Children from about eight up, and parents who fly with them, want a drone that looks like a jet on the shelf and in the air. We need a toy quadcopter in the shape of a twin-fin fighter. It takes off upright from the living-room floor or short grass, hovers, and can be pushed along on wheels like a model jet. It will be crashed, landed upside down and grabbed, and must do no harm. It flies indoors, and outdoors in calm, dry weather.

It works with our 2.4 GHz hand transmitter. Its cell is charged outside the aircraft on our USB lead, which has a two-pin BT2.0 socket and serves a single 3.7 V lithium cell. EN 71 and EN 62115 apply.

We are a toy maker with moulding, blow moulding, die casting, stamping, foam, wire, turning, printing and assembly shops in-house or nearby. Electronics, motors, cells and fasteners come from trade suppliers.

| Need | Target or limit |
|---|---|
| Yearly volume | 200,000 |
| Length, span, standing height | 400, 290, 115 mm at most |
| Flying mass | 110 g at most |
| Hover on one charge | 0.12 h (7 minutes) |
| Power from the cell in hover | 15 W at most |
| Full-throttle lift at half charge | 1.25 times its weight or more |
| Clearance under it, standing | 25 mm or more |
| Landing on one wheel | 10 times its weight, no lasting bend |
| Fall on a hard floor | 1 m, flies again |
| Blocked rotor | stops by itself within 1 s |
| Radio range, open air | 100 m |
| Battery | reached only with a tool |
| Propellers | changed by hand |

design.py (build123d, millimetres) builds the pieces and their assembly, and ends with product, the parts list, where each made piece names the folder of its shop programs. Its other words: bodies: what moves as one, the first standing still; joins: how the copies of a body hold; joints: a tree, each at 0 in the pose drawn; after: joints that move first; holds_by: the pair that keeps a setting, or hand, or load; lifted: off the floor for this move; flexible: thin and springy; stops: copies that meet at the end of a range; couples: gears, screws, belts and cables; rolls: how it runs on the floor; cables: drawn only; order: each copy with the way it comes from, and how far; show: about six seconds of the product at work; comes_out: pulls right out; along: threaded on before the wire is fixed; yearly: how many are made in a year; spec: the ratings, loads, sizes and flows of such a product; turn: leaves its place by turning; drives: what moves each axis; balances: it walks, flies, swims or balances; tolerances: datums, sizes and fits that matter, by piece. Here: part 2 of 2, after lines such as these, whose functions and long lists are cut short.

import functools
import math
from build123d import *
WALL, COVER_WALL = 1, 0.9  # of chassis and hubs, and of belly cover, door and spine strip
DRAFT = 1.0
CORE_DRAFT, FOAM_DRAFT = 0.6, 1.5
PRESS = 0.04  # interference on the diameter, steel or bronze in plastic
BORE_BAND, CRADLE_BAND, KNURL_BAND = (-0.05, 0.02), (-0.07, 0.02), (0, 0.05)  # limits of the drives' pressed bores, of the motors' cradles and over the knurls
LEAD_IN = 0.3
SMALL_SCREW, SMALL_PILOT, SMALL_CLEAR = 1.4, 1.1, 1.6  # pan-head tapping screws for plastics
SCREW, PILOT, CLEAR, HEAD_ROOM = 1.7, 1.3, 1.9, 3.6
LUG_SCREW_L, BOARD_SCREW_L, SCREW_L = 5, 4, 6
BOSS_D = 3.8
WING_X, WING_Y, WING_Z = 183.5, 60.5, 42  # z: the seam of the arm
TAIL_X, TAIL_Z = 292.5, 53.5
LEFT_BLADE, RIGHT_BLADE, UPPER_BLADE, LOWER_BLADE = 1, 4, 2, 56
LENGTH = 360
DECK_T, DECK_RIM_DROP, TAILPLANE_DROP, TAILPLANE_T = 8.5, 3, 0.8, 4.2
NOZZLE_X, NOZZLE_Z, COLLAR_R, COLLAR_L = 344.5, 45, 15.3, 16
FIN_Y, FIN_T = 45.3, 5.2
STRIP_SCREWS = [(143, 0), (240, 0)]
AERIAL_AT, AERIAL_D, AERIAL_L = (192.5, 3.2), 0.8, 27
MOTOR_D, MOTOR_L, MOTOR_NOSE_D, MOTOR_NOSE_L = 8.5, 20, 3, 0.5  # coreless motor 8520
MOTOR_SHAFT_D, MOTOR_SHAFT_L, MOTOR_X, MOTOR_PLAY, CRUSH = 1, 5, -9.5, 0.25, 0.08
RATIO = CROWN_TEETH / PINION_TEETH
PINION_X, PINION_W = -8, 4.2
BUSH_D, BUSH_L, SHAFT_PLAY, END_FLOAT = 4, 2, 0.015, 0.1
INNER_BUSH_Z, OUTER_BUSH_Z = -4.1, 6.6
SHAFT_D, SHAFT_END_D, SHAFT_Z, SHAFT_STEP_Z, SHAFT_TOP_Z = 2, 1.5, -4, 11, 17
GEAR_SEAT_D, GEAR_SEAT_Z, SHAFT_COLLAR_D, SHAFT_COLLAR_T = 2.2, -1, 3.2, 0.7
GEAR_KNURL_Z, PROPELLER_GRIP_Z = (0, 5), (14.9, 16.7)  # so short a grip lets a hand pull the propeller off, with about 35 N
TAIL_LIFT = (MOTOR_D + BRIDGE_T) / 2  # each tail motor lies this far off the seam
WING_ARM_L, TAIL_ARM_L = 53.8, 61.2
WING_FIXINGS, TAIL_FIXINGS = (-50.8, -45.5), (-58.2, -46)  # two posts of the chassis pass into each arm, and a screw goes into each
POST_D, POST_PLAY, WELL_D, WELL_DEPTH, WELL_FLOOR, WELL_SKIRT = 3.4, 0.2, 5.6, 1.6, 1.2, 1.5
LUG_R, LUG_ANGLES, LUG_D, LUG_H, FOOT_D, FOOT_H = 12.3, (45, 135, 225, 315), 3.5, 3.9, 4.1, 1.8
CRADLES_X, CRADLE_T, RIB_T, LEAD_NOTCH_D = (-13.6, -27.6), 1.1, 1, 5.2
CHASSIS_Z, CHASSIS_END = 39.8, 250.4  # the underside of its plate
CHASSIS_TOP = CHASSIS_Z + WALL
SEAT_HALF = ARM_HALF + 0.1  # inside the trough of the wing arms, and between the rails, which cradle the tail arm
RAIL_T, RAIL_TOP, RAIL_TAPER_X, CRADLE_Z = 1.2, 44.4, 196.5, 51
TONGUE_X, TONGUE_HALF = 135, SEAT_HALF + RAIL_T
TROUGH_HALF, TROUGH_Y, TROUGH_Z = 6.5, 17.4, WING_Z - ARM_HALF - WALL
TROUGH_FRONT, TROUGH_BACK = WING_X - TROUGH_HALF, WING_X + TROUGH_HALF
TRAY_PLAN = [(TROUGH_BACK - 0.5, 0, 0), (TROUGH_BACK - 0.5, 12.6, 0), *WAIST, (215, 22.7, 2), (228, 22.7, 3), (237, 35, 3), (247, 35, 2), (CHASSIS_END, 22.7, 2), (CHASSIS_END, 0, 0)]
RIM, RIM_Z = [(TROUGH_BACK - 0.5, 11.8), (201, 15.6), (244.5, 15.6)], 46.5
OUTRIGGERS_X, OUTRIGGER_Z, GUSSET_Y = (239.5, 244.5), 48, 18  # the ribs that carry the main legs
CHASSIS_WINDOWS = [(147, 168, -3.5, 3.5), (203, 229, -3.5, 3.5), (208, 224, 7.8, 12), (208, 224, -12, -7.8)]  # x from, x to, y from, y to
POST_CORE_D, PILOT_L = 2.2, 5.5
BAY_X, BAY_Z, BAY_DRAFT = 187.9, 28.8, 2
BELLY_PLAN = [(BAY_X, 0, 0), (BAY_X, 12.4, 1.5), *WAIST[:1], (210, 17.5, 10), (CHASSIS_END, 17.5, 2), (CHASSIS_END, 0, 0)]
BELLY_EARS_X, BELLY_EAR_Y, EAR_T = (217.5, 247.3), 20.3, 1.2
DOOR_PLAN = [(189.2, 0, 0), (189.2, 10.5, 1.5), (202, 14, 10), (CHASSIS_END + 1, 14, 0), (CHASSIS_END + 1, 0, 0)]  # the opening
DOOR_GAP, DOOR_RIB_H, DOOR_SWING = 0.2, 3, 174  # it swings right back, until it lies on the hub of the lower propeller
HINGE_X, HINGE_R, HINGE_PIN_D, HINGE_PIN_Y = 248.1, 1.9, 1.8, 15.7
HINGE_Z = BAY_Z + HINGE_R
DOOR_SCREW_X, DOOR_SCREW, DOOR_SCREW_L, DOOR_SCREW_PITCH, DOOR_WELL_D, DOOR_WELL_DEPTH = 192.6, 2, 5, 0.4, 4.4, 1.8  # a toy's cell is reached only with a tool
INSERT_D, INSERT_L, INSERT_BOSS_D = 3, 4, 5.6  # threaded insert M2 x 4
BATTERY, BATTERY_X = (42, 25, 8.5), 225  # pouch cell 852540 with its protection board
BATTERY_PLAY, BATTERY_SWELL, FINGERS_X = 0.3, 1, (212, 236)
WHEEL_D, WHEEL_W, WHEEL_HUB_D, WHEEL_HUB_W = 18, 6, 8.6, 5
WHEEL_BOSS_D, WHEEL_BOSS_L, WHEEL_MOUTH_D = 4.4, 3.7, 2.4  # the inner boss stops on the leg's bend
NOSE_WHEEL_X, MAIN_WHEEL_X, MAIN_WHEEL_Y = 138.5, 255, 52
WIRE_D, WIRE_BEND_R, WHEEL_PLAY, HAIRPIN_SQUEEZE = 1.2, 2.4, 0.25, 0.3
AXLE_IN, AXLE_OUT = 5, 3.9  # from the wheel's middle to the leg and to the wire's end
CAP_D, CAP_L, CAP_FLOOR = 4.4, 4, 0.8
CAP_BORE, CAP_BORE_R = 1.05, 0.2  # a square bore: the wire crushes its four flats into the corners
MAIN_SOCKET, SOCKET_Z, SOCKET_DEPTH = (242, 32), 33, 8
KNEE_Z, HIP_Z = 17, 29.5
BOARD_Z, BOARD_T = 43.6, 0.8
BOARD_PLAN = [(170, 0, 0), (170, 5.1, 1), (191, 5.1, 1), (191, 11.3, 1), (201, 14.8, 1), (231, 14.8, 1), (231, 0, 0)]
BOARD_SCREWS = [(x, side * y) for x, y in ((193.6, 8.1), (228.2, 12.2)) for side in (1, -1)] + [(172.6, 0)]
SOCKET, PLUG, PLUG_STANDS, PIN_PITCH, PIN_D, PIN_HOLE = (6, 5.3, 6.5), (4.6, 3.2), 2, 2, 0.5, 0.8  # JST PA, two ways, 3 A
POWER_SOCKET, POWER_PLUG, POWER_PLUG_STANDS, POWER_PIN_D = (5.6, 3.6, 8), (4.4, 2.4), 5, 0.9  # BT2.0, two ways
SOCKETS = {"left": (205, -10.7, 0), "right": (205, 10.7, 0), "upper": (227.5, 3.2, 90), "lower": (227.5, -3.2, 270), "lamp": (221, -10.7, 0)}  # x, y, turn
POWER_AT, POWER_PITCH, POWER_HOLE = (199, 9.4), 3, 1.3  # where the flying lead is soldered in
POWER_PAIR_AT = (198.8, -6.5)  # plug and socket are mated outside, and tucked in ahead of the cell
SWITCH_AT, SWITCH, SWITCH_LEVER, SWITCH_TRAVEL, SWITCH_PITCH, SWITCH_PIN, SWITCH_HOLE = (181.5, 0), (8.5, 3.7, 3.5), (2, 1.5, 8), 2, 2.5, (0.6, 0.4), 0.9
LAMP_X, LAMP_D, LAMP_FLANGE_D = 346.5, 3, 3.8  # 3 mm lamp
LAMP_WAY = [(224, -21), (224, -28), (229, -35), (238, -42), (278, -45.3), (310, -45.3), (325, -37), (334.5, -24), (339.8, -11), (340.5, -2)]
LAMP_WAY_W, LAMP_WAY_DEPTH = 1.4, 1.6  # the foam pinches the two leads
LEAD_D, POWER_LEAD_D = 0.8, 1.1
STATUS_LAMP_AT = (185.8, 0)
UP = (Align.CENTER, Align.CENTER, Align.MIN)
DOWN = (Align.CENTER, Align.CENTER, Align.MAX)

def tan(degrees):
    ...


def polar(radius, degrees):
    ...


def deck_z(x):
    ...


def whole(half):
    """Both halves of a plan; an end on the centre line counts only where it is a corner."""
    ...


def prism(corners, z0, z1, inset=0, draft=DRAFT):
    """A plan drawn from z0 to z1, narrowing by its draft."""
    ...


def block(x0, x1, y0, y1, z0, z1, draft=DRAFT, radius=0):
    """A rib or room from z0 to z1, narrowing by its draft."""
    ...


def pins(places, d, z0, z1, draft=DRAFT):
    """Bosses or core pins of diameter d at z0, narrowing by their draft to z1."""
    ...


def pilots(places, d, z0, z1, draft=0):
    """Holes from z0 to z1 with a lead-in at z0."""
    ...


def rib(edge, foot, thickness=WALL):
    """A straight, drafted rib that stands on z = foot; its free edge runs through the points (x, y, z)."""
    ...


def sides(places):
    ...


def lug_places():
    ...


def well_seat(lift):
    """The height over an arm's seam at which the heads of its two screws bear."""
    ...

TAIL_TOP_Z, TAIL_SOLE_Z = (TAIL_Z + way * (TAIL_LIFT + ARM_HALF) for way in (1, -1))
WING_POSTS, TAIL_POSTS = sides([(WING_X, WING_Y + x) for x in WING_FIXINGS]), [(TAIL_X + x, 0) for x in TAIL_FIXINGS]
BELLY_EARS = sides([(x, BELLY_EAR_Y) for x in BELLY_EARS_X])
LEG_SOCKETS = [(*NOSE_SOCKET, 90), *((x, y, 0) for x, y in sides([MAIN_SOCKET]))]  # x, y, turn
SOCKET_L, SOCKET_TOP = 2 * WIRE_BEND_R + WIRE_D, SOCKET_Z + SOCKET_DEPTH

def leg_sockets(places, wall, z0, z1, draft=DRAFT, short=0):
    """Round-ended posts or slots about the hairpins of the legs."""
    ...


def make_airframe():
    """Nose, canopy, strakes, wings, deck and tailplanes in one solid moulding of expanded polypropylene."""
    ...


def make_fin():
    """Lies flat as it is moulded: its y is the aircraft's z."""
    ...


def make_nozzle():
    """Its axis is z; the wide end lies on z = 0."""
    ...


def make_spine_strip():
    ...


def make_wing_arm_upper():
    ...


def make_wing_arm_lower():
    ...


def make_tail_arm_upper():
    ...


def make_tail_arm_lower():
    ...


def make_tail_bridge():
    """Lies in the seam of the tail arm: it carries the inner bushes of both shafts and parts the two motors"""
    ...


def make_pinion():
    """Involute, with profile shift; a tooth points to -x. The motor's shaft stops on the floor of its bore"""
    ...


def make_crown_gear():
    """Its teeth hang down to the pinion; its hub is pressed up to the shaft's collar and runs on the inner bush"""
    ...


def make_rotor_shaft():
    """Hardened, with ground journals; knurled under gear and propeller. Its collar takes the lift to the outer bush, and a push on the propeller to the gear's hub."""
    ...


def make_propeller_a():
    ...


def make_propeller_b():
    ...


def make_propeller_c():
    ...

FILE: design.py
# ================================================================ chassis, belly cover and door
BATTERY_Z = BAY_Z + COVER_WALL
BATTERY_FRONT, BATTERY_BACK = (BATTERY_X + way * BATTERY[0] / 2 for way in (-1, 1))
BATTERY_ROOM_Z = BATTERY_Z + BATTERY[2] + BATTERY_SWELL
INSERT_Z = BAY_Z + DOOR_WELL_DEPTH + COVER_WALL
POSTS = [(STRIP_SCREWS[:1], BOSS_D, CHASSIS_Z, TAIL_TOP_Z), (WING_POSTS, POST_D, TROUGH_Z, WING_Z + well_seat(0) - WELL_FLOOR),
         (TAIL_POSTS, POST_D, CHASSIS_Z, TAIL_Z + well_seat(TAIL_LIFT) - WELL_FLOOR)]  # places, diameter at the top, underside, top


def trough_room(grow=0):
    """Where the wing arms lie."""
    return block(WING_X - SEAT_HALF - grow, WING_X + SEAT_HALF + grow, -TROUGH_Y - 1, TROUGH_Y + 1, TROUGH_Z + WALL - grow, RIM_Z + 1, -DRAFT)


@functools.cache
def make_chassis():
    """Two rails run from the nose leg to the tail arm. A trough across them holds the wing arms, and a tray the board and the main legs."""
    rail_y, cradle_x, last_x = SEAT_HALF + RAIL_T / 2, BOARD_PLAN[-1][0] + 0.5, CHASSIS_END - 1
    socket_y, beam_x, stop_z = MAIN_SOCKET[1] - WIRE_D, last_x - 0.8, BATTERY_Z + BATTERY[2] / 2
    board_pilot_z = BOARD_Z + BOARD_T - BOARD_SCREW_L - 0.2  # blind, to keep the screws from the cell; the bosses end level with the rails over it
    with BuildPart() as chassis:
        add(prism(whole(TRAY_PLAN), CHASSIS_Z, CHASSIS_TOP))
        add(block(TONGUE_X, WING_X, -TONGUE_HALF, TONGUE_HALF, CHASSIS_Z, CHASSIS_TOP))
        with BuildSketch(Plane.XY.offset(CHASSIS_Z)):  # lightening windows, and the one that the battery's socket passes through
            for x0, x1, y0, y1 in CHASSIS_WINDOWS:
                with Locations(((x0 + x1) / 2, (y0 + y1) / 2)):
                    RectangleRounded(x1 - x0, y1 - y0, 2)
            with Locations(POWER_AT):
                RectangleRounded(POWER_SOCKET[0] + 0.8, POWER_SOCKET[1] + 0.8, 0.5)
        extrude(amount=WALL, mode=Mode.SUBTRACT)
        # rails: deep at the nose, under the board and over the cell in the middle, a cradle at the tail
        for y in (rail_y, -rail_y):
            add([rib([(TONGUE_X, y, z), (WING_X, y, z)], CHASSIS_Z, RAIL_T) for z in (RAIL_TOP, TROUGH_Z)])
            add(rib([(WING_X, y, TROUGH_Z), (TROUGH_BACK, y, TROUGH_Z), (RAIL_TAPER_X, y, BATTERY_ROOM_Z), (beam_x, y, BATTERY_ROOM_Z)], CHASSIS_Z, RAIL_T))
            add(rib([(WING_X, y, BOARD_Z), (cradle_x + 1, y, BOARD_Z)], CHASSIS_Z, RAIL_T))
            add(rib([(cradle_x, y, CRADLE_Z), (last_x, y, CRADLE_Z)], CHASSIS_Z, RAIL_T))
        # trough, with the rails across it as stops of the arms
        add([block(TROUGH_FRONT, TROUGH_BACK, -TROUGH_Y, TROUGH_Y, CHASSIS_Z, z) for z in (BOARD_Z, TROUGH_Z)])
        add(trough_room(), mode=Mode.SUBTRACT)
        add([rib([(TROUGH_FRONT + 0.5, y, BOARD_Z), (TROUGH_BACK - 0.5, y, BOARD_Z)], TROUGH_Z + WALL, RAIL_T) for y in (rail_y, -rail_y)])
        with BuildSketch(Plane.XY.offset(TROUGH_Z)):
            with Locations(SWITCH_AT):
                RectangleRounded(SWITCH_LEVER[1] + 1, SWITCH_LEVER[0] + SWITCH_TRAVEL + 1, 0.4)
            with Locations(STATUS_LAMP_AT):
                Circle(1)
        extrude(amount=WALL, mode=Mode.SUBTRACT)
        # rim of the tray, saddles of the tail arm, outriggers with their gussets, sockets of the legs
        for side in (1, -1):
            add([rib([(x0, side * y0, RIM_Z), (x1 + WALL / 4, side * y1, RIM_Z)], CHASSIS_TOP) for (x0, y0), (x1, y1) in zip(RIM, RIM[1:])])
            add(rib([(cradle_x + 0.7, side * rail_y, RIM_Z), (cradle_x + 0.7, side * RIM[-1][1], RIM_Z)], CHASSIS_TOP))
            for x in OUTRIGGERS_X:
                add(rib([(x, side * rail_y, OUTRIGGER_Z), (x, side * GUSSET_Y, OUTRIGGER_Z), (x, side * socket_y, SOCKET_TOP + WALL)], CHASSIS_TOP))
                add(rib([(x, side * GUSSET_Y, CHASSIS_Z - 0.5), (x, side * socket_y, SOCKET_Z + 1)], CHASSIS_Z))
        add([rib([(x, -rail_y, TAIL_SOLE_Z), (x, rail_y, TAIL_SOLE_Z)], CHASSIS_TOP) for x in (cradle_x + 0.7, *OUTRIGGERS_X, beam_x)])
        add(rib([(NOSE_WHEEL_X, 0, TROUGH_Z), (NOSE_WHEEL_X, rail_y, TROUGH_Z)], CHASSIS_Z))
        add(leg_sockets(LEG_SOCKETS, WALL + 0.2, CHASSIS_Z, SOCKET_TOP + WALL) + leg_sockets(LEG_SOCKETS, WALL + 0.2, CHASSIS_Z, SOCKET_Z))
        # hollow posts and bosses
        for places, d, underside, top in POSTS:
            add(pins(places, d, top, underside + WALL, -DRAFT))
        add(pins(BELLY_EARS, BOSS_D, CHASSIS_TOP, CHASSIS_Z + PILOT_L))
        add(pins(BOARD_SCREWS, BOSS_D - 0.4, CHASSIS_TOP, BOARD_Z) + pins(BOARD_SCREWS, BOSS_D - 0.4, CHASSIS_Z, board_pilot_z - WALL))
        add(pins([(DOOR_SCREW_X, 0)], INSERT_BOSS_D, CHASSIS_Z, INSERT_Z))
        # in the bay: a beam with the cell's rear stops, fingers beside the cell, and forks that hold the pins of the door
        beside = BATTERY[1] / 2 + BATTERY_PLAY + RAIL_T / 2
        add(rib([(beam_x, -beside, stop_z), (beam_x, beside, stop_z)], CHASSIS_Z))
        add([rib([(BATTERY_BACK + BATTERY_PLAY, y, stop_z), (beam_x, y, stop_z)], CHASSIS_Z, RAIL_T) for y in (rail_y, -rail_y)])
        add([rib([(x - 1.5, y, BATTERY_Z + DOOR_RIB_H + DOOR_GAP), (x + 1.5, y, BATTERY_Z + DOOR_RIB_H + DOOR_GAP)], CHASSIS_Z, RAIL_T) for x, y in sides([(x, beside) for x in FINGERS_X])])
        slot, toe = (HINGE_PIN_D + DOOR_GAP) / 2, BATTERY_Z + DOOR_GAP
        fork = [(-slot - 1.5, toe), (-slot - LEAD_IN, toe), (-slot, HINGE_Z), (0.1 - slot, HINGE_Z + slot), (slot - 0.1, HINGE_Z + slot)]
        add([rib([(HINGE_X + x, side * (HINGE_PIN_Y - 0.6), z) for x, z in fork], CHASSIS_Z, RAIL_T) for side in (1, -1)])
        # holes
        for places, _, underside, top in POSTS:
            add(pilots(places, PILOT, top, top - PILOT_L, CORE_DRAFT) + pins(places, POST_CORE_D, top - PILOT_L, underside, -CORE_DRAFT), mode=Mode.SUBTRACT)
        add(pilots(BELLY_EARS, PILOT, CHASSIS_Z, CHASSIS_Z + PILOT_L) + pilots(BOARD_SCREWS, SMALL_PILOT, BOARD_Z, board_pilot_z, CORE_DRAFT), mode=Mode.SUBTRACT)
        add(pilots([(DOOR_SCREW_X, 0)], INSERT_D, INSERT_Z, INSERT_Z + INSERT_L) + pins([(DOOR_SCREW_X, 0)], INSERT_D - 0.4, INSERT_Z + INSERT_L, CHASSIS_Z), mode=Mode.SUBTRACT)
        add(leg_sockets(LEG_SOCKETS, PRESS, SOCKET_Z, SOCKET_TOP, CORE_DRAFT, HAIRPIN_SQUEEZE) + leg_sockets(LEG_SOCKETS, LEAD_IN, SOCKET_Z, SOCKET_Z + 0.5, 35), mode=Mode.SUBTRACT)
    return chassis.part


def belly_skin(inset):
    """The battery bay as one solid, set in by inset."""
    return prism(whole(BELLY_PLAN), CHASSIS_Z, BAY_Z + inset, inset, BAY_DRAFT)


def belly_step():
    """Where the bay's front lies under the trough."""
    return block(WING_X, TROUGH_BACK + 0.1, -TROUGH_Y, TROUGH_Y, TROUGH_Z, CHASSIS_TOP, -3)


def hinge_notch():
    """Where the door's knuckle turns in the bay's rear wall."""
    half = DOOR_PLAN[-2][1]
    return block(HINGE_X + HINGE_PIN_D / 2, CHASSIS_END + 1, -half - 0.1, half + 0.1, BAY_Z, HINGE_Z + HINGE_R + DOOR_GAP)


@functools.cache
def make_belly_cover():
    """The battery bay; the pins of the door lie on its ledges, against the rear wall."""
    with BuildPart() as cover:
        add(belly_skin(0))
        with BuildSketch(Plane.XY.offset(CHASSIS_Z - EAR_T)):
            with Locations(*((x, 0) for x in BELLY_EARS_X)):
                SlotCenterToCenter(2 * BELLY_EAR_Y, BOSS_D + 0.4, rotation=90)
        extrude(amount=EAR_T)
        add(belly_skin(COVER_WALL), mode=Mode.SUBTRACT)
        for room in (prism(whole(DOOR_PLAN), BAY_Z, BATTERY_Z, draft=0), hinge_notch(), belly_step(), pins(BELLY_EARS, CLEAR, CHASSIS_Z - EAR_T, CHASSIS_Z, 0)):
            add(room, mode=Mode.SUBTRACT)
    return cover.part


@functools.cache
def make_battery_door():
    """It hangs on two pins, and a sunk screw shuts it. Its ribs hold the cell at the front and at both sides."""
    screw, rib_top = [(DOOR_SCREW_X, 0)], BATTERY_Z + DOOR_RIB_H
    inner, outer, front = BATTERY[1] / 2 + BATTERY_PLAY, DOOR_PLAN[-2][1] - DOOR_GAP, BATTERY_FRONT - BATTERY_PLAY - WALL / 2
    with BuildPart() as door:
        add(prism(whole(DOOR_PLAN), BAY_Z, BATTERY_Z, DOOR_GAP, 0))
        add(block(HINGE_X, CHASSIS_END + 1, -outer, outer, BAY_Z, BATTERY_Z, 0), mode=Mode.SUBTRACT)
        with BuildSketch(Plane.XZ):  # the knuckle closes the notch in the bay's rear wall
            with Locations((HINGE_X, HINGE_Z)):
                Circle(HINGE_R)
            Polygon((HINGE_X, BAY_Z), (CHASSIS_END, BAY_Z), (CHASSIS_END, HINGE_Z + 1), (HINGE_X + HINGE_R - COVER_WALL, HINGE_Z + 1), (HINGE_X + HINGE_R - COVER_WALL - 0.1, BATTERY_Z), (HINGE_X, BATTERY_Z),
                    align=None, mode=Mode.INTERSECT)
        extrude(amount=outer, both=True)
        add(rib([(front, -outer + 0.5, rib_top), (front, outer - 0.5, rib_top)], BATTERY_Z))
        for side in (1, -1):
            add(rib([(x, side * (inner + outer) / 2, z) for x, z in ((front - WALL / 2, rib_top), (HINGE_X - 2, rib_top), (HINGE_X + HINGE_R - COVER_WALL + 0.1, HINGE_Z + 1))], BATTERY_Z, outer - inner))
            with BuildSketch(Plane((HINGE_X, side * (inner + outer) / 2, HINGE_Z), z_dir=(0, side, 0))):
                Circle(HINGE_PIN_D / 2)
            extrude(amount=HINGE_PIN_Y - (inner + outer) / 2)
        add(pins(screw, DOOR_WELL_D + 2 * COVER_WALL, BATTERY_Z, INSERT_Z))
        add(pins(screw, DOOR_WELL_D, BAY_Z + DOOR_WELL_DEPTH, BAY_Z, -DRAFT) + pins(screw, DOOR_SCREW + 0.2, BAY_Z, INSERT_Z, 0), mode=Mode.SUBTRACT)
    return door.part


# ================================================================ landing gear
AXLE_Z = WHEEL_D / 2
HAIRPIN_Z = SOCKET_TOP - WIRE_D / 2


def leg_corners(side):
    """Corners of a leg's centre line, from the axle's end to the free end of its hairpin. side 0 is the nose leg."""
    if not side:
        x, y = NOSE_WHEEL_X, -AXLE_IN
        return [(x, AXLE_OUT, AXLE_Z), (x, y, AXLE_Z), (x, y, HAIRPIN_Z), (x, y + 2 * WIRE_BEND_R, HAIRPIN_Z), (x, y + 2 * WIRE_BEND_R, SOCKET_Z)]
    (x, y), knee = MAIN_SOCKET, MAIN_WHEEL_Y - AXLE_IN
    corners = [(MAIN_WHEEL_X, MAIN_WHEEL_Y + AXLE_OUT, AXLE_Z), (MAIN_WHEEL_X, knee, AXLE_Z), (MAIN_WHEEL_X, knee, KNEE_Z), (x + WIRE_BEND_R, y, HIP_Z),
               (x + WIRE_BEND_R, y, HAIRPIN_Z), (x - WIRE_BEND_R, y, HAIRPIN_Z), (x - WIRE_BEND_R, y, SOCKET_Z)]
    return [(x, side * y, z) for x, y, z in corners]


def leg(side):
    corners = [Vector(c) for c in leg_corners(side)]
    edges, start = [], corners[0]
    for before, corner, after in zip(corners, corners[1:], corners[2:]):
        back, on = (before - corner).normalized(), (after - corner).normalized()
        half = math.acos(back.dot(on)) / 2
        reach = WIRE_BEND_R / math.tan(half)
        if (corner + back * reach - start).length > 1e-6:
            edges.append(Edge.make_line(start, corner + back * reach))
        start = corner + on * reach
        edges.append(Edge.make_three_point_arc(corner + back * reach, corner + (back + on).normalized() * (WIRE_BEND_R / math.sin(half) - WIRE_BEND_R), start))
    path = Wire(edges + [Edge.make_line(start, corners[-1])])
    with BuildPart() as wire:
        with BuildSketch(Plane(corners[0], z_dir=corners[1] - corners[0])):
            Circle(WIRE_D / 2)
        sweep(path=path)
    return wire.part


@functools.cache
def make_nose_leg():
    return leg(0)


@functools.cache
def make_left_leg():
    return leg(-1)


@functools.cache
def make_right_leg():
    return leg(1)


@functools.cache
def make_tyre():
    with BuildPart() as tyre:
        with BuildSketch(Plane.XZ) as section:
            with Locations(((WHEEL_D + WHEEL_HUB_D) / 4, 0)):
                Rectangle((WHEEL_D - WHEEL_HUB_D) / 2, WHEEL_W)
            fillet(section.vertices().group_by(Axis.X)[-1], 2.7)
            fillet(section.vertices().group_by(Axis.X)[0], 0.8)
        revolve(axis=Axis.Z)
    return tyre.part


CAP_Z = AXLE_OUT + CAP_FLOOR - CAP_L  # the cap's inner face, from the wheel's middle


@functools.cache
def make_wheel_hub():
    """+z is the outer side, where the cap lies sunk."""
    bore, boss, rim, half, web = (WIRE_D + WHEEL_PLAY) / 2, WHEEL_BOSS_D / 2, WHEEL_HUB_D / 2 - 0.02, WHEEL_HUB_W / 2, CAP_Z - WHEEL_PLAY
    with BuildPart() as hub:
        with BuildSketch(Plane.XZ):
            Polygon((bore, -half), (WHEEL_MOUTH_D / 2, -WHEEL_BOSS_L), (boss, -WHEEL_BOSS_L), (boss + 0.05, web - WALL), (rim - WALL - 0.05, web - WALL), (rim - WALL, -half), (rim - LEAD_IN, -half), (rim, LEAD_IN - half), (rim, half - LEAD_IN),
                    (rim - LEAD_IN, half), (rim - WALL, half), (rim - WALL - 0.05, web), (bore + 0.2, web), (bore, web - 0.2), align=None)
        revolve(axis=Axis.Z)
    return hub.part


@functools.cache
def make_wheel_cap():
    with BuildPart() as cap:
        with Locations((0, 0, CAP_Z)):
            Cone(CAP_D / 2, CAP_D / 2 - CAP_L * tan(3), CAP_L, align=UP)
        fillet(cap.edges().sort_by(Axis.Z)[-1], 0.8)
        with BuildSketch(Plane.XY.offset(CAP_Z)):
            RectangleRounded(CAP_BORE, CAP_BORE, CAP_BORE_R)
        extrude(amount=AXLE_OUT - CAP_Z, mode=Mode.SUBTRACT)
        add(pins([(0, 0)], WIRE_D + 2 * LEAD_IN, CAP_Z, CAP_Z + 1.5 * LEAD_IN, 45), mode=Mode.SUBTRACT)
    return cap.part


# ================================================================ board
def socket_pins(x, y, turn, pitch=PIN_PITCH):
    """Where pin 1 and pin 2 of a two-way socket stand."""
    dx, dy = polar(pitch / 2, turn)
    return [(x - dx, y - dy), (x + dx, y + dy)]


SWITCH_PINS = [(SWITCH_AT[0], SWITCH_AT[1] + k * SWITCH_PITCH) for k in (-1, 0, 1)]
POWER_PADS = socket_pins(*POWER_AT, 0, POWER_PITCH)  # minus, plus


@functools.cache
def make_board():
    with BuildPart() as board:
        with BuildSketch() as plan:
            corners = whole(BOARD_PLAN)
            Polygon(*((x, y) for x, y, _ in corners), align=None)
            fillet(plan.vertices(), corners[0][2])
            for places, d in ((BOARD_SCREWS, SMALL_CLEAR), ([p for s in SOCKETS.values() for p in socket_pins(*s)], PIN_HOLE), (POWER_PADS, POWER_HOLE),
                              (SWITCH_PINS, SWITCH_HOLE), ([AERIAL_AT], AERIAL_D + 0.1)):
                with Locations(*places):
                    Circle(d / 2, mode=Mode.SUBTRACT)
        extrude(amount=BOARD_T)
    return board.part

# ================================================================ bought parts
@functools.cache
def make_motor_can():
    """The front face lies on z = 0."""
    with BuildPart() as can:
        Cylinder(MOTOR_D / 2, MOTOR_L, align=DOWN)
        fillet(can.edges().group_by(Axis.Z)[-1], 0.4)
        Cylinder(MOTOR_NOSE_D / 2, MOTOR_NOSE_L, align=UP)
        with Locations((0, 0, -MOTOR_L)):
            Cylinder(MOTOR_D / 2 - 0.5, 0.4, align=UP, mode=Mode.SUBTRACT)
        with Locations((0, 0, MOTOR_NOSE_L)):
            Hole(MOTOR_SHAFT_D / 2 + 0.03, MOTOR_L - 2.4)
    return can.part


@functools.cache
def make_motor_shaft():
    with BuildPart() as shaft:
        with Locations((0, 0, MOTOR_SHAFT_L)):
            Cylinder(MOTOR_SHAFT_D / 2, MOTOR_SHAFT_L + MOTOR_L - 3, align=DOWN)
        chamfer(shaft.edges().group_by(Axis.Z)[-1], 0.1)
    return shaft.part


@functools.cache
def make_bush():
    with BuildPart() as bush:
        Cylinder(BUSH_D / 2, BUSH_L, align=UP)
        Hole(SHAFT_D / 2)
        chamfer(bush.edges().filter_by(GeomType.CIRCLE), 0.15)
    return bush.part


@functools.cache
def make_screw(d, length):
    """Pan-head tapping screw with a cross recess; the head bears on z = 0."""
    head_d, head_h = round(1.9 * d, 1), 0.8 * d
    with BuildPart() as screw:
        Cylinder(head_d / 2, head_h, align=UP)
        fillet(screw.edges().group_by(Axis.Z)[-1], 0.4 * d)
        with BuildSketch(Plane.XZ):
            Polygon((0, 0), (0, -length), (0.15, -length), (d / 2, 0.8 * d - length), (d / 2, 0), align=None)
        revolve(axis=Axis.Z)
        with BuildSketch(Plane.XY.offset(head_h)):
            Rectangle(d, 0.25 * d)
            Rectangle(0.25 * d, d)
        extrude(amount=-0.5 * d, mode=Mode.SUBTRACT)
    return screw.part


@functools.cache
def make_door_screw():
    """ISO 7045; the head bears on z = 0."""
    with BuildPart() as screw:
        Cylinder(DOOR_SCREW, 0.8 * DOOR_SCREW, align=UP)
        fillet(screw.edges().group_by(Axis.Z)[-1], 0.4 * DOOR_SCREW)
        Cylinder(DOOR_SCREW / 2, DOOR_SCREW_L, align=DOWN)
        chamfer(screw.edges().group_by(Axis.Z)[0], 0.25)
        with BuildSketch(Plane.XY.offset(0.8 * DOOR_SCREW)):
            Rectangle(DOOR_SCREW, 0.25 * DOOR_SCREW)
            Rectangle(0.25 * DOOR_SCREW, DOOR_SCREW)
        extrude(amount=-0.5 * DOOR_SCREW, mode=Mode.SUBTRACT)
    return screw.part


@functools.cache
def make_insert():
    with BuildPart() as insert:
        Cylinder(INSERT_D / 2, INSERT_L, align=DOWN)
        Hole(DOOR_SCREW / 2)
    return insert.part


@functools.cache
def make_socket(size, plug, pin_d, tails):
    """A shrouded two-way socket, keyed by a slot in one wall; it stands on z = 0, and the tails of its pins stand out below."""
    with BuildPart() as socket:
        Box(*size, align=UP)
        with Locations((0, 0, 1.5)):
            Box(*plug, size[2], align=UP, mode=Mode.SUBTRACT)
            with Locations((0, size[1] / 2, 0)):
                Box(1.6, size[1], size[2], align=UP, mode=Mode.SUBTRACT)
        with Locations(*((x, y, -tails) for x, y in socket_pins(0, 0, 0))):
            Cylinder(pin_d / 2, tails + size[2] - 1, align=UP)
    return socket.part


@functools.cache
def make_plug(size, plug, pin_d, stands):
    """Drawn as it sits in its socket."""
    with BuildPart() as body:
        with Locations((0, 0, 1.5)):
            Box(*plug, size[2] + stands - 1.5, align=UP)
            with Locations((0, plug[1] / 2, 0)):
                Box(1.5, size[1] - plug[1], size[2] - 1.5, align=UP)
        with Locations((0, 0, size[2] + stands)):
            Box(size[0], plug[1], 0.8, align=DOWN)
        with Locations(*socket_pins(0, 0, 0)):
            Cylinder(pin_d / 2, size[2] - 0.5, align=UP, mode=Mode.SUBTRACT)
    return body.part


@functools.cache
def make_switch_body():
    with BuildPart() as body:
        Box(*SWITCH, align=UP)
        with Locations((0, 0, SWITCH[2])):
            Box(SWITCH_LEVER[0] + SWITCH_TRAVEL, SWITCH_LEVER[1] + 0.1, 1, align=DOWN, mode=Mode.SUBTRACT)
        with GridLocations(SWITCH_PITCH, 0, 3, 1):
            Box(*SWITCH_PIN, BOARD_T + 1, align=DOWN)
    return body.part


@functools.cache
def make_switch_lever():
    with BuildPart() as lever:
        with Locations((-SWITCH_TRAVEL / 2, 0, SWITCH[2] - 0.95)):
            Box(*SWITCH_LEVER[:2], SWITCH_LEVER[2] + 0.95, align=UP)
    return lever.part


@functools.cache
def make_battery():
    with BuildPart() as battery:
        Box(*BATTERY, align=UP)
        fillet(battery.edges(), 1.5)
    return battery.part


@functools.cache
def make_lamp():
    with BuildPart() as lamp:
        Cylinder(LAMP_FLANGE_D / 2, 1, align=UP)
        Cylinder(LAMP_D / 2, 3.7, align=UP)
        with Locations((0, 0, 3.7)):
            Sphere(LAMP_D / 2)
        with GridLocations(2.5, 0, 2, 1):
            Box(0.5, 0.5, 4, align=DOWN)
    return lamp.part


@functools.cache
def make_aerial():
    with BuildPart() as aerial:
        Cylinder(AERIAL_D / 2, AERIAL_L, align=UP)
    return aerial.part


# ================================================================ places
FLIP = Rot(180, 0, 0)
LEFT_ARM, RIGHT_ARM, TAIL_ARM = Location((WING_X, -WING_Y, WING_Z), -90), Location((WING_X, WING_Y, WING_Z), 90), Pos(TAIL_X, 0, TAIL_Z)
ARMS = [LEFT_ARM, RIGHT_ARM, TAIL_ARM]
DRIVES = {"left": LEFT_ARM, "right": RIGHT_ARM, "upper": TAIL_ARM * Pos(0, 0, TAIL_LIFT), "lower": TAIL_ARM * FLIP * Pos(0, 0, TAIL_LIFT)}
MOTORS = [drive * Location((MOTOR_X, 0, 0), (0, 90, 0)) for drive in DRIVES.values()]
WHEELS = [Location((x, y, AXLE_Z), (turn, 0, 0)) for x, y, turn in ((NOSE_WHEEL_X, 0, -90), (MAIN_WHEEL_X, -MAIN_WHEEL_Y, 90), (MAIN_WHEEL_X, MAIN_WHEEL_Y, -90))]
BOARD_TOP = BOARD_Z + BOARD_T
SOCKET_PLACES = [Location((x, y, BOARD_TOP), turn) for x, y, turn in SOCKETS.values()]
SWITCH_PLACE = Location((*SWITCH_AT, BOARD_Z), 90) * FLIP
POWER_PLACE = Location((*POWER_PAIR_AT, BATTERY_Z + POWER_SOCKET[1] / 2), (-90, 0, 0))

if __name__ == "__main__":
    lug_screw, board_screw, screw = make_screw(SMALL_SCREW, LUG_SCREW_L), make_screw(SMALL_SCREW, BOARD_SCREW_L), make_screw(SCREW, SCREW_L)
    assembly = Compound(children=[
        Location() * make_airframe(),  # Airframe-1
        *[Location((0, side * FIN_Y, 0), (90, 0, 0)) * make_fin() for side in (-1, 1)],  # Fin
        Location((NOZZLE_X, 0, NOZZLE_Z), (0, 90, 0)) * make_nozzle(),  # Nozzle-1
        Location() * make_spine_strip(),  # Spine strip-1
        Location() * make_chassis(),  # Chassis-1
        Location() * make_belly_cover(),  # Belly cover-1
        Location() * make_battery_door(),  # Battery door-1
        *[arm * make_wing_arm_upper() for arm in ARMS[:2]],  # Wing arm upper
        *[arm * FLIP * make_wing_arm_lower() for arm in ARMS[:2]],  # Wing arm lower
        TAIL_ARM * make_tail_arm_upper(),  # Tail arm upper-1
        TAIL_ARM * FLIP * make_tail_arm_lower(),  # Tail arm lower-1
        TAIL_ARM * make_tail_bridge(),  # Tail bridge-1
        *[motor * make_motor_can() for motor in MOTORS],  # Motor can
        *[motor * make_motor_shaft() for motor in MOTORS],  # Motor shaft
        *[motor * Pos(0, 0, PINION_X - MOTOR_X) * make_pinion() for motor in MOTORS],  # Pinion
        *[drive * make_crown_gear() for drive in DRIVES.values()],  # Crown gear
        *[drive * make_rotor_shaft() for drive in DRIVES.values()],  # Rotor shaft
        *[drive * Pos(0, 0, z) * make_bush() for drive in DRIVES.values() for z in (INNER_BUSH_Z, OUTER_BUSH_Z)],  # Bush
        DRIVES["left"] * Rot(0, 0, LEFT_BLADE + 90) * make_propeller_b(),  # Propeller B-1
        DRIVES["right"] * Rot(0, 0, RIGHT_BLADE - 90) * make_propeller_a(),  # Propeller A-1
        DRIVES["upper"] * Rot(0, 0, UPPER_BLADE) * make_propeller_a(),  # Propeller A-2
        DRIVES["lower"] * Rot(0, 0, -LOWER_BLADE) * make_propeller_c(),  # Propeller C-1
        Location() * make_nose_leg(),  # Nose leg-1
        Location() * make_left_leg(),  # Left leg-1
        Location() * make_right_leg(),  # Right leg-1
        *[wheel * make_tyre() for wheel in WHEELS],  # Tyre
        *[wheel * make_wheel_hub() for wheel in WHEELS],  # Wheel hub
        *[wheel * make_wheel_cap() for wheel in WHEELS],  # Wheel cap
        Pos(0, 0, BOARD_Z) * make_board(),  # Board-1
        *[place * make_socket(SOCKET, PLUG, PIN_D, BOARD_T + 1) for place in SOCKET_PLACES],  # Socket
        *[place * make_plug(SOCKET, PLUG, PIN_D, PLUG_STANDS) for place in SOCKET_PLACES],  # Plug
        POWER_PLACE * make_socket(POWER_SOCKET, POWER_PLUG, POWER_PIN_D, 0),  # Battery socket-1
        POWER_PLACE * make_plug(POWER_SOCKET, POWER_PLUG, POWER_PIN_D, POWER_PLUG_STANDS),  # Battery plug-1
        SWITCH_PLACE * make_switch_body(),  # Switch body-1
        SWITCH_PLACE * make_switch_lever(),  # Switch lever-1
        Pos(*AERIAL_AT, BOARD_Z - 1) * make_aerial(),  # Aerial-1
        Pos(BATTERY_X, 0, BATTERY_Z) * make_battery(),  # Battery-1
        Location((LAMP_X, 0, NOZZLE_Z), (0, 90, 90)) * make_lamp(),  # Tail lamp-1
        *[arm * FLIP * Pos(x, y, FOOT_H) * lug_screw for arm in ARMS for x, y in lug_places()],  # Pod screw
        *[Pos(x, y, BOARD_TOP) * board_screw for x, y in BOARD_SCREWS],  # Board screw
        *[Pos(x, y, top + WELL_FLOOR) * screw for places, _, _, top in POSTS[1:] for x, y in places],  # Arm screw
        *[Pos(x, y, CHASSIS_Z - EAR_T) * FLIP * screw for x, y in BELLY_EARS],  # Belly screw
        *[Pos(x, y, TAIL_TOP_Z + WALL) * screw for x, y in STRIP_SCREWS],  # Strip screw
        Pos(DOOR_SCREW_X, 0, INSERT_Z) * FLIP * make_insert(),  # Insert-1
        Pos(DOOR_SCREW_X, 0, BAY_Z + DOOR_WELL_DEPTH) * FLIP * make_door_screw(),  # Door screw-1
    ])


# ================================================================ product
def copies(name, *numbers):
    return [f"{name}-{n}" for n in numbers]


def spot(place, x=0, y=0, z=0):
    return [round(v, 2) for v in (place * Pos(x, y, z)).position]


def heading(place, x, y, z):
    return [round(b - a, 2) for a, b in zip(spot(place), spot(place, x, y, z))]


def cable(d, colour, *points):
    return {"d": d, "finish": f"{colour} plastic", "through": [["frame", *([round(v, 2) for v in vector] for vector in point)] for point in points]}


PLUG_TOP = BOARD_TOP + SOCKET[2] + PLUG_STANDS
LEAD_BEND, POWER_LEAD_BEND = 3, 3 * POWER_LEAD_D
LEAD_ASIDE, LEAD_OVER = 3.5, 3.4  # in a wing arm the leads pass beside the posts, and leave over the rail


def motor_leads(name, colours):
    """From the motor's rear cap along its arm, past the posts, out of the root and down into its plug."""
    drive, leads = DRIVES[name], []
    back, terminals, cap = heading(drive, -1, 0, 0), socket_pins(*SOCKETS[name]), MOTOR_X - MOTOR_L + 0.4
    for (x, y), colour in zip(terminals, colours):
        if name in ("left", "right"):
            side, shift = math.copysign(1, y), x - SOCKETS[name][0]  # one lead on each side of the posts
            past, high = WING_X + shift * LEAD_ASIDE, WING_Z + LEAD_OVER
            way = [((WING_X + shift, side * (WING_Y + cap), WING_Z), back), ((past, side * (WING_Y + WING_FIXINGS[1] + WELL_D / 2), high), back),
                   ((past, side * (WING_Y - WING_ARM_L), high), back), ((past + 0.5, side * (WING_Y - WING_ARM_L - LEAD_BEND), high + LEAD_BEND), (0.3, 0, 1)),
                   ((WING_X + 11, side * (7.5 - shift * 0.7), PLUG_TOP + 1 - shift / 2), (1, side * 0.4, 0.3)), ((x - LEAD_BEND, y - side * (shift + 1) / 2, PLUG_TOP + LEAD_BEND), (1, side * 0.3, 0))]
        else:
            shift, high = y - SOCKETS[name][1], PLUG_TOP + LEAD_BEND
            past = SOCKETS[name][1] + shift / 2
            way = [((TAIL_X + cap, shift, spot(drive)[2]), back), ((TAIL_X + cap - 3, shift, spot(drive)[2]), back), ((TAIL_X + TAIL_FIXINGS[1] + 2, past, high), back),
                   ((TAIL_X + TAIL_FIXINGS[0], past, high), back), ((x + LEAD_BEND, y - shift / 4, high), back)]
        leads.append(cable(LEAD_D, colour, *way, ((x, y, PLUG_TOP), (0, 0, -1))))
    return leads


def battery_leads():
    """The board's flying lead, 30 long, loops across the bay into the socket; the cell's leads run along its front and loop into the plug."""
    leads, (middle, start, low) = [], spot(POWER_PLACE)
    end, high, face = start + POWER_SOCKET[2] + POWER_PLUG_STANDS, low + 2 * POWER_LEAD_BEND, BATTERY_FRONT - POWER_LEAD_D / 2
    for k, ((x, _), (pad_x, pad_y), colour) in enumerate(zip(socket_pins(middle, 0, 0), POWER_PADS, ("black", "red"))):
        leads.append(cable(POWER_LEAD_D, colour, ((pad_x, pad_y, BOARD_Z), (0, 0, -1)), ((pad_x, pad_y, high + POWER_LEAD_BEND), (0, 0, -1)), ((pad_x, pad_y - POWER_LEAD_BEND, high), (0, -1, 0)),
                           ((x, start, high), (0, -1, 0)), ((x, start - POWER_LEAD_BEND, (low + high) / 2), (0, 0, -1)), ((x, start, low), (0, 1, 0))))
        z, turn = low + 3.6 + 2 * k, end + 1.8 * k
        leads.append(cable(POWER_LEAD_D, colour, ((face, start, z), (0, 1, 0)), ((face, turn, z), (0, 1, 0)),
                           (((x + face) / 2, turn + POWER_LEAD_BEND, (low + z) / 2), (x - face, 0, low - z)), *([((x, turn, low), (0, -1, 0))] if k else []), ((x, end, low), (0, -1, 0))))
    return leads


def lamp_leads():
    """They leave the tray over its rim; both are pressed side by side into the groove under the deck once the airframe is on."""
    def in_groove(x, y):
        return Vector(x, y, deck_z(x) - DECK_T + LAMP_WAY_DEPTH - LEAD_D * 0.7)

    leads = []
    for k, ((x, y), colour) in enumerate(zip(socket_pins(*SOCKETS["lamp"]), ("black", "red"))):
        aside, swing = (k - 0.5) * LEAD_D, (k - 0.5) * 2
        runs = [(in_groove(*a), in_groove(*b)) for a, b in zip(LAMP_WAY, LAMP_WAY[1:])]
        groove = [(a + (b - a).normalized() * along + Vector(0, 0, aside).cross((b - a).normalized()), (b - a).normalized()) for a, b in runs for along in (1.2, (b - a).length - 1.2)]
        down = (x + 2 * LEAD_BEND - 0.5, y + swing)
        arch = [((x, y, PLUG_TOP), (0, 0, 1)), (((x + down[0]) / 2, y + swing / 2, PLUG_TOP + LEAD_BEND), (1, swing / 5, 0)), ((*down, PLUG_TOP), (0, 0, -1)),
                ((down[0] - 0.5, -RIM[-1][1] + 0.5, (RIM_Z + OUTRIGGER_Z) / 2), (-0.3, -1, 0))]
        leads.append(cable(LEAD_D, colour, *arch, *groove[:-1], ((LAMP_X - 4, 2.5 * k - 1.25, NOZZLE_Z), (1, 0.6, 0))))
    return leads


def put(names, way=(0, 0, 1), travel=20):
    return {"put": names if isinstance(names, list) else [names], "from": list(way), "travel": travel}


def group(name, first, *steps):
    return {"group": name, "steps": [{"put": first if isinstance(first, list) else [first]}, *steps]}


ABOVE, BELOW = (0, 0, 1), (0, 0, -1)
PROPELLERS = ["Propeller B-1", "Propeller A-1", "Propeller A-2", "Propeller C-1"]
LEGS = ["Nose leg-1", "Left leg-1", "Right leg-1"]
WHEEL_NAMES = ["nose wheel", "left wheel", "right wheel"]
BUSH_SEATS = ["Wing arm lower-1", "Wing arm upper-1", "Wing arm lower-2", "Wing arm upper-2", "Tail bridge-1", "Tail arm upper-1", "Tail bridge-1", "Tail arm lower-1"]
NUMBERED = list(enumerate(DRIVES.items(), 1))


def drive_steps(n, name, place):
    """The motor with its pinion, and the shaft with its crown gear."""
    return [group(f"{name} motor", [f"Motor can-{n}", f"Motor shaft-{n}"], put(f"Pinion-{n}", heading(place, 1, 0, 0), 8)),
            group(f"{name} shaft", f"Rotor shaft-{n}", put(f"Crown gear-{n}", heading(place, 0, 0, -1), 14))]


def wing_arm_steps(n, name):
    return [group(f"{name} cover", f"Wing arm upper-{n}", put(f"Bush-{2 * n}", BELOW, 14)),
            group(f"{name} arm", f"Wing arm lower-{n}", put(f"Bush-{2 * n - 1}", ABOVE, 10), put(f"@{name} motor"), put(f"@{name} shaft"), put(f"@{name} cover", ABOVE, 25),
                  put(copies("Pod screw", *range(4 * n - 3, 4 * n + 1)), BELOW, 12))]


def moulded(folder, material="PP", finish="#262628 plastic"):
    return {"folder": folder, "material": material, "finish": finish}


def bought(name, material, finish, grams):
    return {"bought": name, "material": material, "finish": finish, "grams": grams}


def tapping(d, length):
    return {"bought": f"TAPPING {d}x{length}", "finish": "blackened steel"}


def limits(band, d, *heights):
    """The limits of a bore or seat of diameter d about the piece's z, at each height."""
    return [{"at": [0, 0, round(z, 3)], "d": round(d, 3), "size": list(band)} for z in heights]


def shell_limits(lift, bush_z):
    """The seat of an arm shell's bush, and the cradles of its motor."""
    cradles = [{"at": [round(x + CRADLE_T / 2, 3), 0, round(lift + (MOTOR_D - CRUSH) / 2, 3)], "size": list(CRADLE_BAND)} for x in CRADLES_X]
    return {"features": limits(BORE_BAND, BUSH_D - PRESS, abs(lift + bush_z + BUSH_L / 2)) + cradles}


FOAM = "#33312f plastic"
MOTOR = "coreless motor 8.5 x 20, knurled shaft 1, 3.7 V, 3 A, 46000 rpm, one CW and three CCW"
SLIDE_SWITCH = "slide switch SS12D00 with detent, 2 mm travel, 8 mm lever, legs clipped"
# The motor has 0.35 ohm and gives 0.76 mN m an ampere. A rotor lifts 40 g at 11,700 rpm against 3.7 mN m, the lower tail rotor 34 g.
# Rated is 2.2 A; peak is the 3 A at which the board holds each motor.
ROTOR_RPM, ROTOR_RATED, ROTOR_PEAK = 13000, 0.0033, 0.0046
DOOR_SCREW_OUT = 360 * 11  # degrees

product = {
    "name": "Jet-styled toy quadcopter",
    "yearly": 200000,
    "pieces": {
        "Airframe": moulded("airframe", "foam", FOAM),
        "Fin": moulded("fin", "foam", FOAM),
        "Nozzle": moulded("nozzle", "PC", "#4a4541 plastic"),
        "Spine strip": moulded("spine_strip", finish="#2e2e30 plastic"),
        "Chassis": moulded("chassis"),
        "Belly cover": moulded("belly_cover"),
        "Battery door": moulded("battery_door"),
        "Wing arm upper": moulded("wing_arm_upper"),
        "Wing arm lower": moulded("wing_arm_lower"),
        "Tail arm upper": moulded("tail_arm_upper"),
        "Tail arm lower": moulded("tail_arm_lower"),
        "Tail bridge": moulded("tail_bridge"),
        "Pinion": moulded("pinion", "PA6", "#e6e2d6 plastic"),
        "Crown gear": moulded("crown_gear", "acetal (POM)", "white plastic"),
        "Rotor shaft": {"folder": "rotor_shaft", "material": "stainless steel 420", "finish": "steel"},
        "Propeller A": moulded("propeller_a", "PP", "#333438 plastic"),
        "Propeller B": moulded("propeller_b", "PP", "#333438 plastic"),
        "Propeller C": moulded("propeller_c", "PP", "#333438 plastic"),
        "Nose leg": {"folder": "nose_leg", "material": "stainless spring steel 301", "finish": "steel", "flexible": True},
        "Left leg": {"folder": "left_leg", "material": "stainless spring steel 301", "finish": "steel", "flexible": True},
        "Right leg": {"folder": "right_leg", "material": "stainless spring steel 301", "finish": "steel", "flexible": True},
        "Tyre": moulded("tyre", "foam", "#252423 plastic"),
        "Wheel hub": moulded("wheel_hub", "ABS"),
        "Wheel cap": moulded("wheel_cap"),
        "Board": {"folder": "board", "material": "FR4", "finish": "green"},
        "Motor can": bought(MOTOR, "steel, nickel plated", "nickel", 5),
        "Motor shaft": bought(MOTOR, "stainless steel", "steel", 0.15),
        "Bush": bought("sintered bronze bush 2 x 4 x 2", "sintered bronze", "bronze", 0.12),
        "Socket": bought("board socket JST PA, 2 ways, 3 A", "PA6", "white plastic", 0.17),
        "Plug": bought("lead plug JST PA, 2 ways, 3 A", "PA6", "white plastic", 0.08),
        "Battery socket": bought("lead socket BT2.0, 2 ways, keyed, 9 A, 15 A peak", "PA6", "white plastic", 0.25),
        "Battery plug": bought("lead plug BT2.0, 2 ways, keyed, 9 A, 15 A peak", "PA6", "white plastic", 0.2),
        "Switch body": bought(SLIDE_SWITCH, "zinc steel", "zinc steel", 0.3),
        "Switch lever": bought(SLIDE_SWITCH, "pom", "black plastic", 0.04),
        "Aerial": bought("wire aerial for 2.4 GHz, 0.8 x 27, sleeved", "copper", "#d8d8d8 plastic", 0.05),
        "Battery": bought("lithium polymer pouch cell 852540, 3.7 V, 630 mAh, 25 C, with protection board and thermistor", "foil pouch, lithium polymer", "silver foil", 17),
        "Tail lamp": {"bought": "LED 3", "finish": "#c0281e plastic"},
        "Pod screw": tapping(SMALL_SCREW, LUG_SCREW_L),
        "Board screw": tapping(SMALL_SCREW, BOARD_SCREW_L),
        "Arm screw": tapping(SCREW, SCREW_L),
        "Belly screw": tapping(SCREW, SCREW_L),
        "Strip screw": tapping(SCREW, SCREW_L),
        "Insert": {"bought": f"INSERT M{DOOR_SCREW}x{INSERT_L}"},
        "Door screw": {"bought": f"ISO7045 M{DOOR_SCREW}x{DOOR_SCREW_L}", "finish": "blackened steel"},
    },
    "tolerances": {
        "Wing arm upper": shell_limits(0, OUTER_BUSH_Z),
        "Wing arm lower": shell_limits(0, INNER_BUSH_Z),
        **{f"Tail arm {half}": shell_limits(TAIL_LIFT, OUTER_BUSH_Z) for half in ("upper", "lower")},
        "Tail bridge": {"features": limits(BORE_BAND, BUSH_D - PRESS, *(way * (TAIL_LIFT + INNER_BUSH_Z + BUSH_L / 2) for way in (1, -1)))},
        "Pinion": {"features": limits(BORE_BAND, MOTOR_SHAFT_D - PRESS, PINION_W / 2)},
        "Crown gear": {"features": limits(BORE_BAND, GEAR_SEAT_D - PRESS, sum(GEAR_KNURL_Z) / 2)},
        **{f"Propeller {kind}": {"features": limits(BORE_BAND, SHAFT_END_D - PRESS, sum(PROPELLER_GRIP_Z) / 2)} for kind in "ABC"},
        "Rotor shaft": {"features": limits(KNURL_BAND, GEAR_SEAT_D, sum(GEAR_KNURL_Z) / 2) + limits(KNURL_BAND, SHAFT_END_D, sum(PROPELLER_GRIP_Z) / 2)},
    },
    "bodies": {
        "frame": ["Chassis-1"],
        **{f"{name} rotor": [f"Rotor shaft-{n}", f"Crown gear-{n}", PROPELLERS[n - 1]] for n, (name, _) in NUMBERED},
        **{f"{name} motor": [f"Motor shaft-{n}", f"Pinion-{n}"] for n, (name, _) in NUMBERED},
        **{name: [f"Wheel hub-{n}", f"Tyre-{n}"] for n, name in enumerate(WHEEL_NAMES, 1)},
        "door": ["Battery door-1"],
        "door screw": ["Door screw-1"],
        "switch": ["Switch lever-1"],
    },
    "joins": [
        *[[name, "Airframe-1", "glue"] for name in ("Fin-1", "Fin-2", "Nozzle-1", "Tail lamp-1")],
        *[[f"Bush-{n}", seat, "press"] for n, seat in enumerate(BUSH_SEATS, 1)],
        ["Insert-1", "Chassis-1", "press"],
        *[[f"Pinion-{n}", f"Motor shaft-{n}", "press"] for n, _ in NUMBERED],
        *[[name, f"Rotor shaft-{n}", "press"] for n, _ in NUMBERED for name in (f"Crown gear-{n}", PROPELLERS[n - 1])],
        *[[leg_name, name, "press"] for n, leg_name in enumerate(LEGS, 1) for name in ("Chassis-1", f"Wheel cap-{n}")],
        *[[f"Tyre-{n}", f"Wheel hub-{n}", "glue"] for n in (1, 2, 3)],
        *[[name, "Board-1", "solder"] for name in (*copies("Socket", 1, 2, 3, 4, 5), "Switch body-1", "Aerial-1")],
        *[[f"Plug-{n}", f"Socket-{n}", "press"] for n in range(1, 6)],
        ["Battery plug-1", "Battery socket-1", "press"],
    ],
    "joints": [
        *[{"name": f"{name} rotor", "type": "hinge", "on": "frame", "moves": f"{name} rotor", "at": spot(place), "axis": [0, 0, 1]} for name, place in DRIVES.items()],
        *[{"name": f"{name} motor", "type": "hinge", "on": "frame", "moves": f"{name} motor", "at": spot(place, MOTOR_X), "axis": heading(place, 1, 0, 0)} for name, place in DRIVES.items()],
        *[{"name": name, "type": "hinge", "on": "frame", "moves": name, "at": spot(place), "axis": [0, 1, 0]} for name, place in zip(WHEEL_NAMES, WHEELS)],
        {"name": "switch", "type": "slide", "on": "frame", "moves": "switch", "at": spot(SWITCH_PLACE, 0, 0, SWITCH[2]), "axis": [0, 1, 0], "range": [0, SWITCH_TRAVEL],
         "holds_by": ["Switch lever-1", "Switch body-1"]},
        {"name": "door screw", "type": "screw", "on": "frame", "moves": "door screw", "at": [DOOR_SCREW_X, 0, INSERT_Z], "axis": [0, 0, -1], "pitch": DOOR_SCREW_PITCH,
         "range": [0, DOOR_SCREW_OUT], "comes_out": True},
        {"name": "door", "type": "hinge", "on": "frame", "moves": "door", "at": [HINGE_X, 0, HINGE_Z], "axis": [0, -1, 0], "range": [0, DOOR_SWING], "after": {"door screw": DOOR_SCREW_OUT},
         "holds_by": ["Door screw-1", "Battery door-1"], "lifted": True},
    ],
    "stops": [{"joint": "door", "at": DOOR_SWING, "between": ["Battery door-1", PROPELLERS[3]]}],
    "couples": [{"follows": f"{name} motor", "drive": f"{name} rotor", "ratio": RATIO * heading(place, 0, 0, 1)[2], "between": [f"Pinion-{n}", f"Crown gear-{n}"]} for n, (name, place) in NUMBERED],
    "drives": [{"joint": f"{name} rotor", "by": [f"Motor can-{n}", f"Motor shaft-{n}"], "rated": ROTOR_RATED, "peak": ROTOR_PEAK, "speed": ROTOR_RPM * 6, "brake": False} for n, (name, _) in NUMBERED],
    "balances": True,
    "rolls": {"along": [-1, 0, 0], "wheels": [[name, f"Tyre-{n}"] for n, name in enumerate(WHEEL_NAMES, 1)]},
    # VBAT, 3.7 V from the cell through the plug on the flying lead J5; 4 A in hover, 9 A at full throttle, 12 A while all four rotors start.
    #   Left, right, upper and lower motor, 3 A each at most: low-side transistors Q1 to Q4 with flywheel diodes, sockets J1 to J4, two leads in the arm.
    #   Seen on its shaft end, the left motor turns clockwise (red on plus, blue) and the other three anticlockwise (white on plus, black).
    #   U1 reads each motor's current on its shunt, R31 to R34, and cuts the pulses short at 3 A.
    #   It stops all four when that limit has held one under half duty for 0.5 s: a blocked rotor does so, full throttle does not.
    # VSW, 3.7 V, 70 mA, behind the slide switch: regulator U5 and the divider for the cell's voltage. Off, pull-downs hold all four drives shut.
    # +3V0, 60 mA, from U5: controller U1, motion sensor U2 and barometer U4 on I2C, radio U3 on SPI with the wire aerial.
    #   Tail lamp D6, 9 mA: an output of U1, a socket and two leads under the deck. Status lamp D5 shines through the belly.
    # There are no brakes, encoders or fans.
    "cables": [*motor_leads("left", ("red", "blue")), *motor_leads("right", ("white", "black")), *motor_leads("upper", ("white", "black")), *motor_leads("lower", ("white", "black")),
               *battery_leads(), *lamp_leads()],
    "order": [
        *[step for n, (name, place) in NUMBERED for step in drive_steps(n, name, place)],
        *wing_arm_steps(1, "left"),
        *wing_arm_steps(2, "right"),
        group("tail cover", "Tail arm upper-1", put("Bush-6", BELOW)),
        group("bridge", "Tail bridge-1", put("Bush-5", ABOVE, 6), put("Bush-7", BELOW, 6)),
        group("tail arm", "Tail arm lower-1", put("Bush-8"), put("@lower shaft", ABOVE, 28), put("@lower motor"), put("@bridge"), put("@upper motor"), put("@upper shaft"),
              put("@tail cover", ABOVE, 30), put(copies("Pod screw", 9, 10, 11, 12), BELOW)),
        group("board", "Board-1", put([*copies("Socket", 1, 2, 3, 4, 5), "Aerial-1"], ABOVE, 8), put(["Switch body-1", "Switch lever-1"], BELOW, 8)),
        group("belly", "Belly cover-1", {"put": ["Battery door-1"], "turn": {"at": [HINGE_X, 0, HINGE_Z], "axis": [0, -1, 0], "angle": 30}, "path": [[-4, 0, 0], [0, 0, 45]]}, put("Battery-1")),
        group("airframe", "Airframe-1", put(["Fin-1", "Fin-2"], ABOVE, 15)),
        group("battery plug", "Battery socket-1", put("Battery plug-1", (0, 1, 0), 10)),
        *[group(name, f"Wheel hub-{n}", put(f"Tyre-{n}", heading(place, 0, 0, 1), 8)) for n, (name, place) in enumerate(zip(WHEEL_NAMES, WHEELS), 1)],
        {"put": ["Chassis-1"]}, put("Insert-1", BELOW, 8),
        put("@left arm"), put("@right arm"), put("@tail arm", ABOVE, 25), put(copies("Arm screw", 1, 2, 3, 4, 5, 6)),
        put("@board", ABOVE, 35), put(copies("Board screw", 1, 2, 3, 4, 5)), put(copies("Plug", 1, 2, 3, 4, 5)), put("@battery plug", BELOW),
        put("@belly", BELOW), put(copies("Belly screw", 1, 2, 3, 4), BELOW), put("Door screw-1", BELOW, 8),
        # The lamp hangs out sideways on its leads while the airframe goes on.
        put("@airframe", ABOVE, 50), put("Spine strip-1"), put(copies("Strip screw", 1, 2)), put("Tail lamp-1", BELOW, 22), put("Nozzle-1", (1, 0, 0)),
        put(PROPELLERS[:3]), put(PROPELLERS[3], BELOW), put(LEGS, BELOW),
        *[put(part, heading(place, 0, 0, 1), 12) for n, (name, place) in enumerate(zip(WHEEL_NAMES, WHEELS), 1) for part in (f"@{name}", f"Wheel cap-{n}")],
    ],
    "show": [
        {"move": {"switch": SWITCH_TRAVEL}, "seconds": 0.5},
        {"light": True, "seconds": 0.5},
        {"move": {"left rotor": -720, "right rotor": 720, "upper rotor": 720, "lower rotor": -720}, "seconds": 2, "steady": True},
        {"move": {"left rotor": -2880, "right rotor": 2880, "upper rotor": 2880, "lower rotor": -2880, "roll": 200}, "seconds": 3, "steady": True},
    ],
    # Trimmed level, with 0.06 ohm in cell, plug and leads, the rotors lift 152 g on a full cell and 131 g at half charge; hover takes 15 W.
    "spec": {"size": [LENGTH, 256, 100], "grams": 90, "volts": 3.7, "watts": 15, "run_hours": 0.12},
}
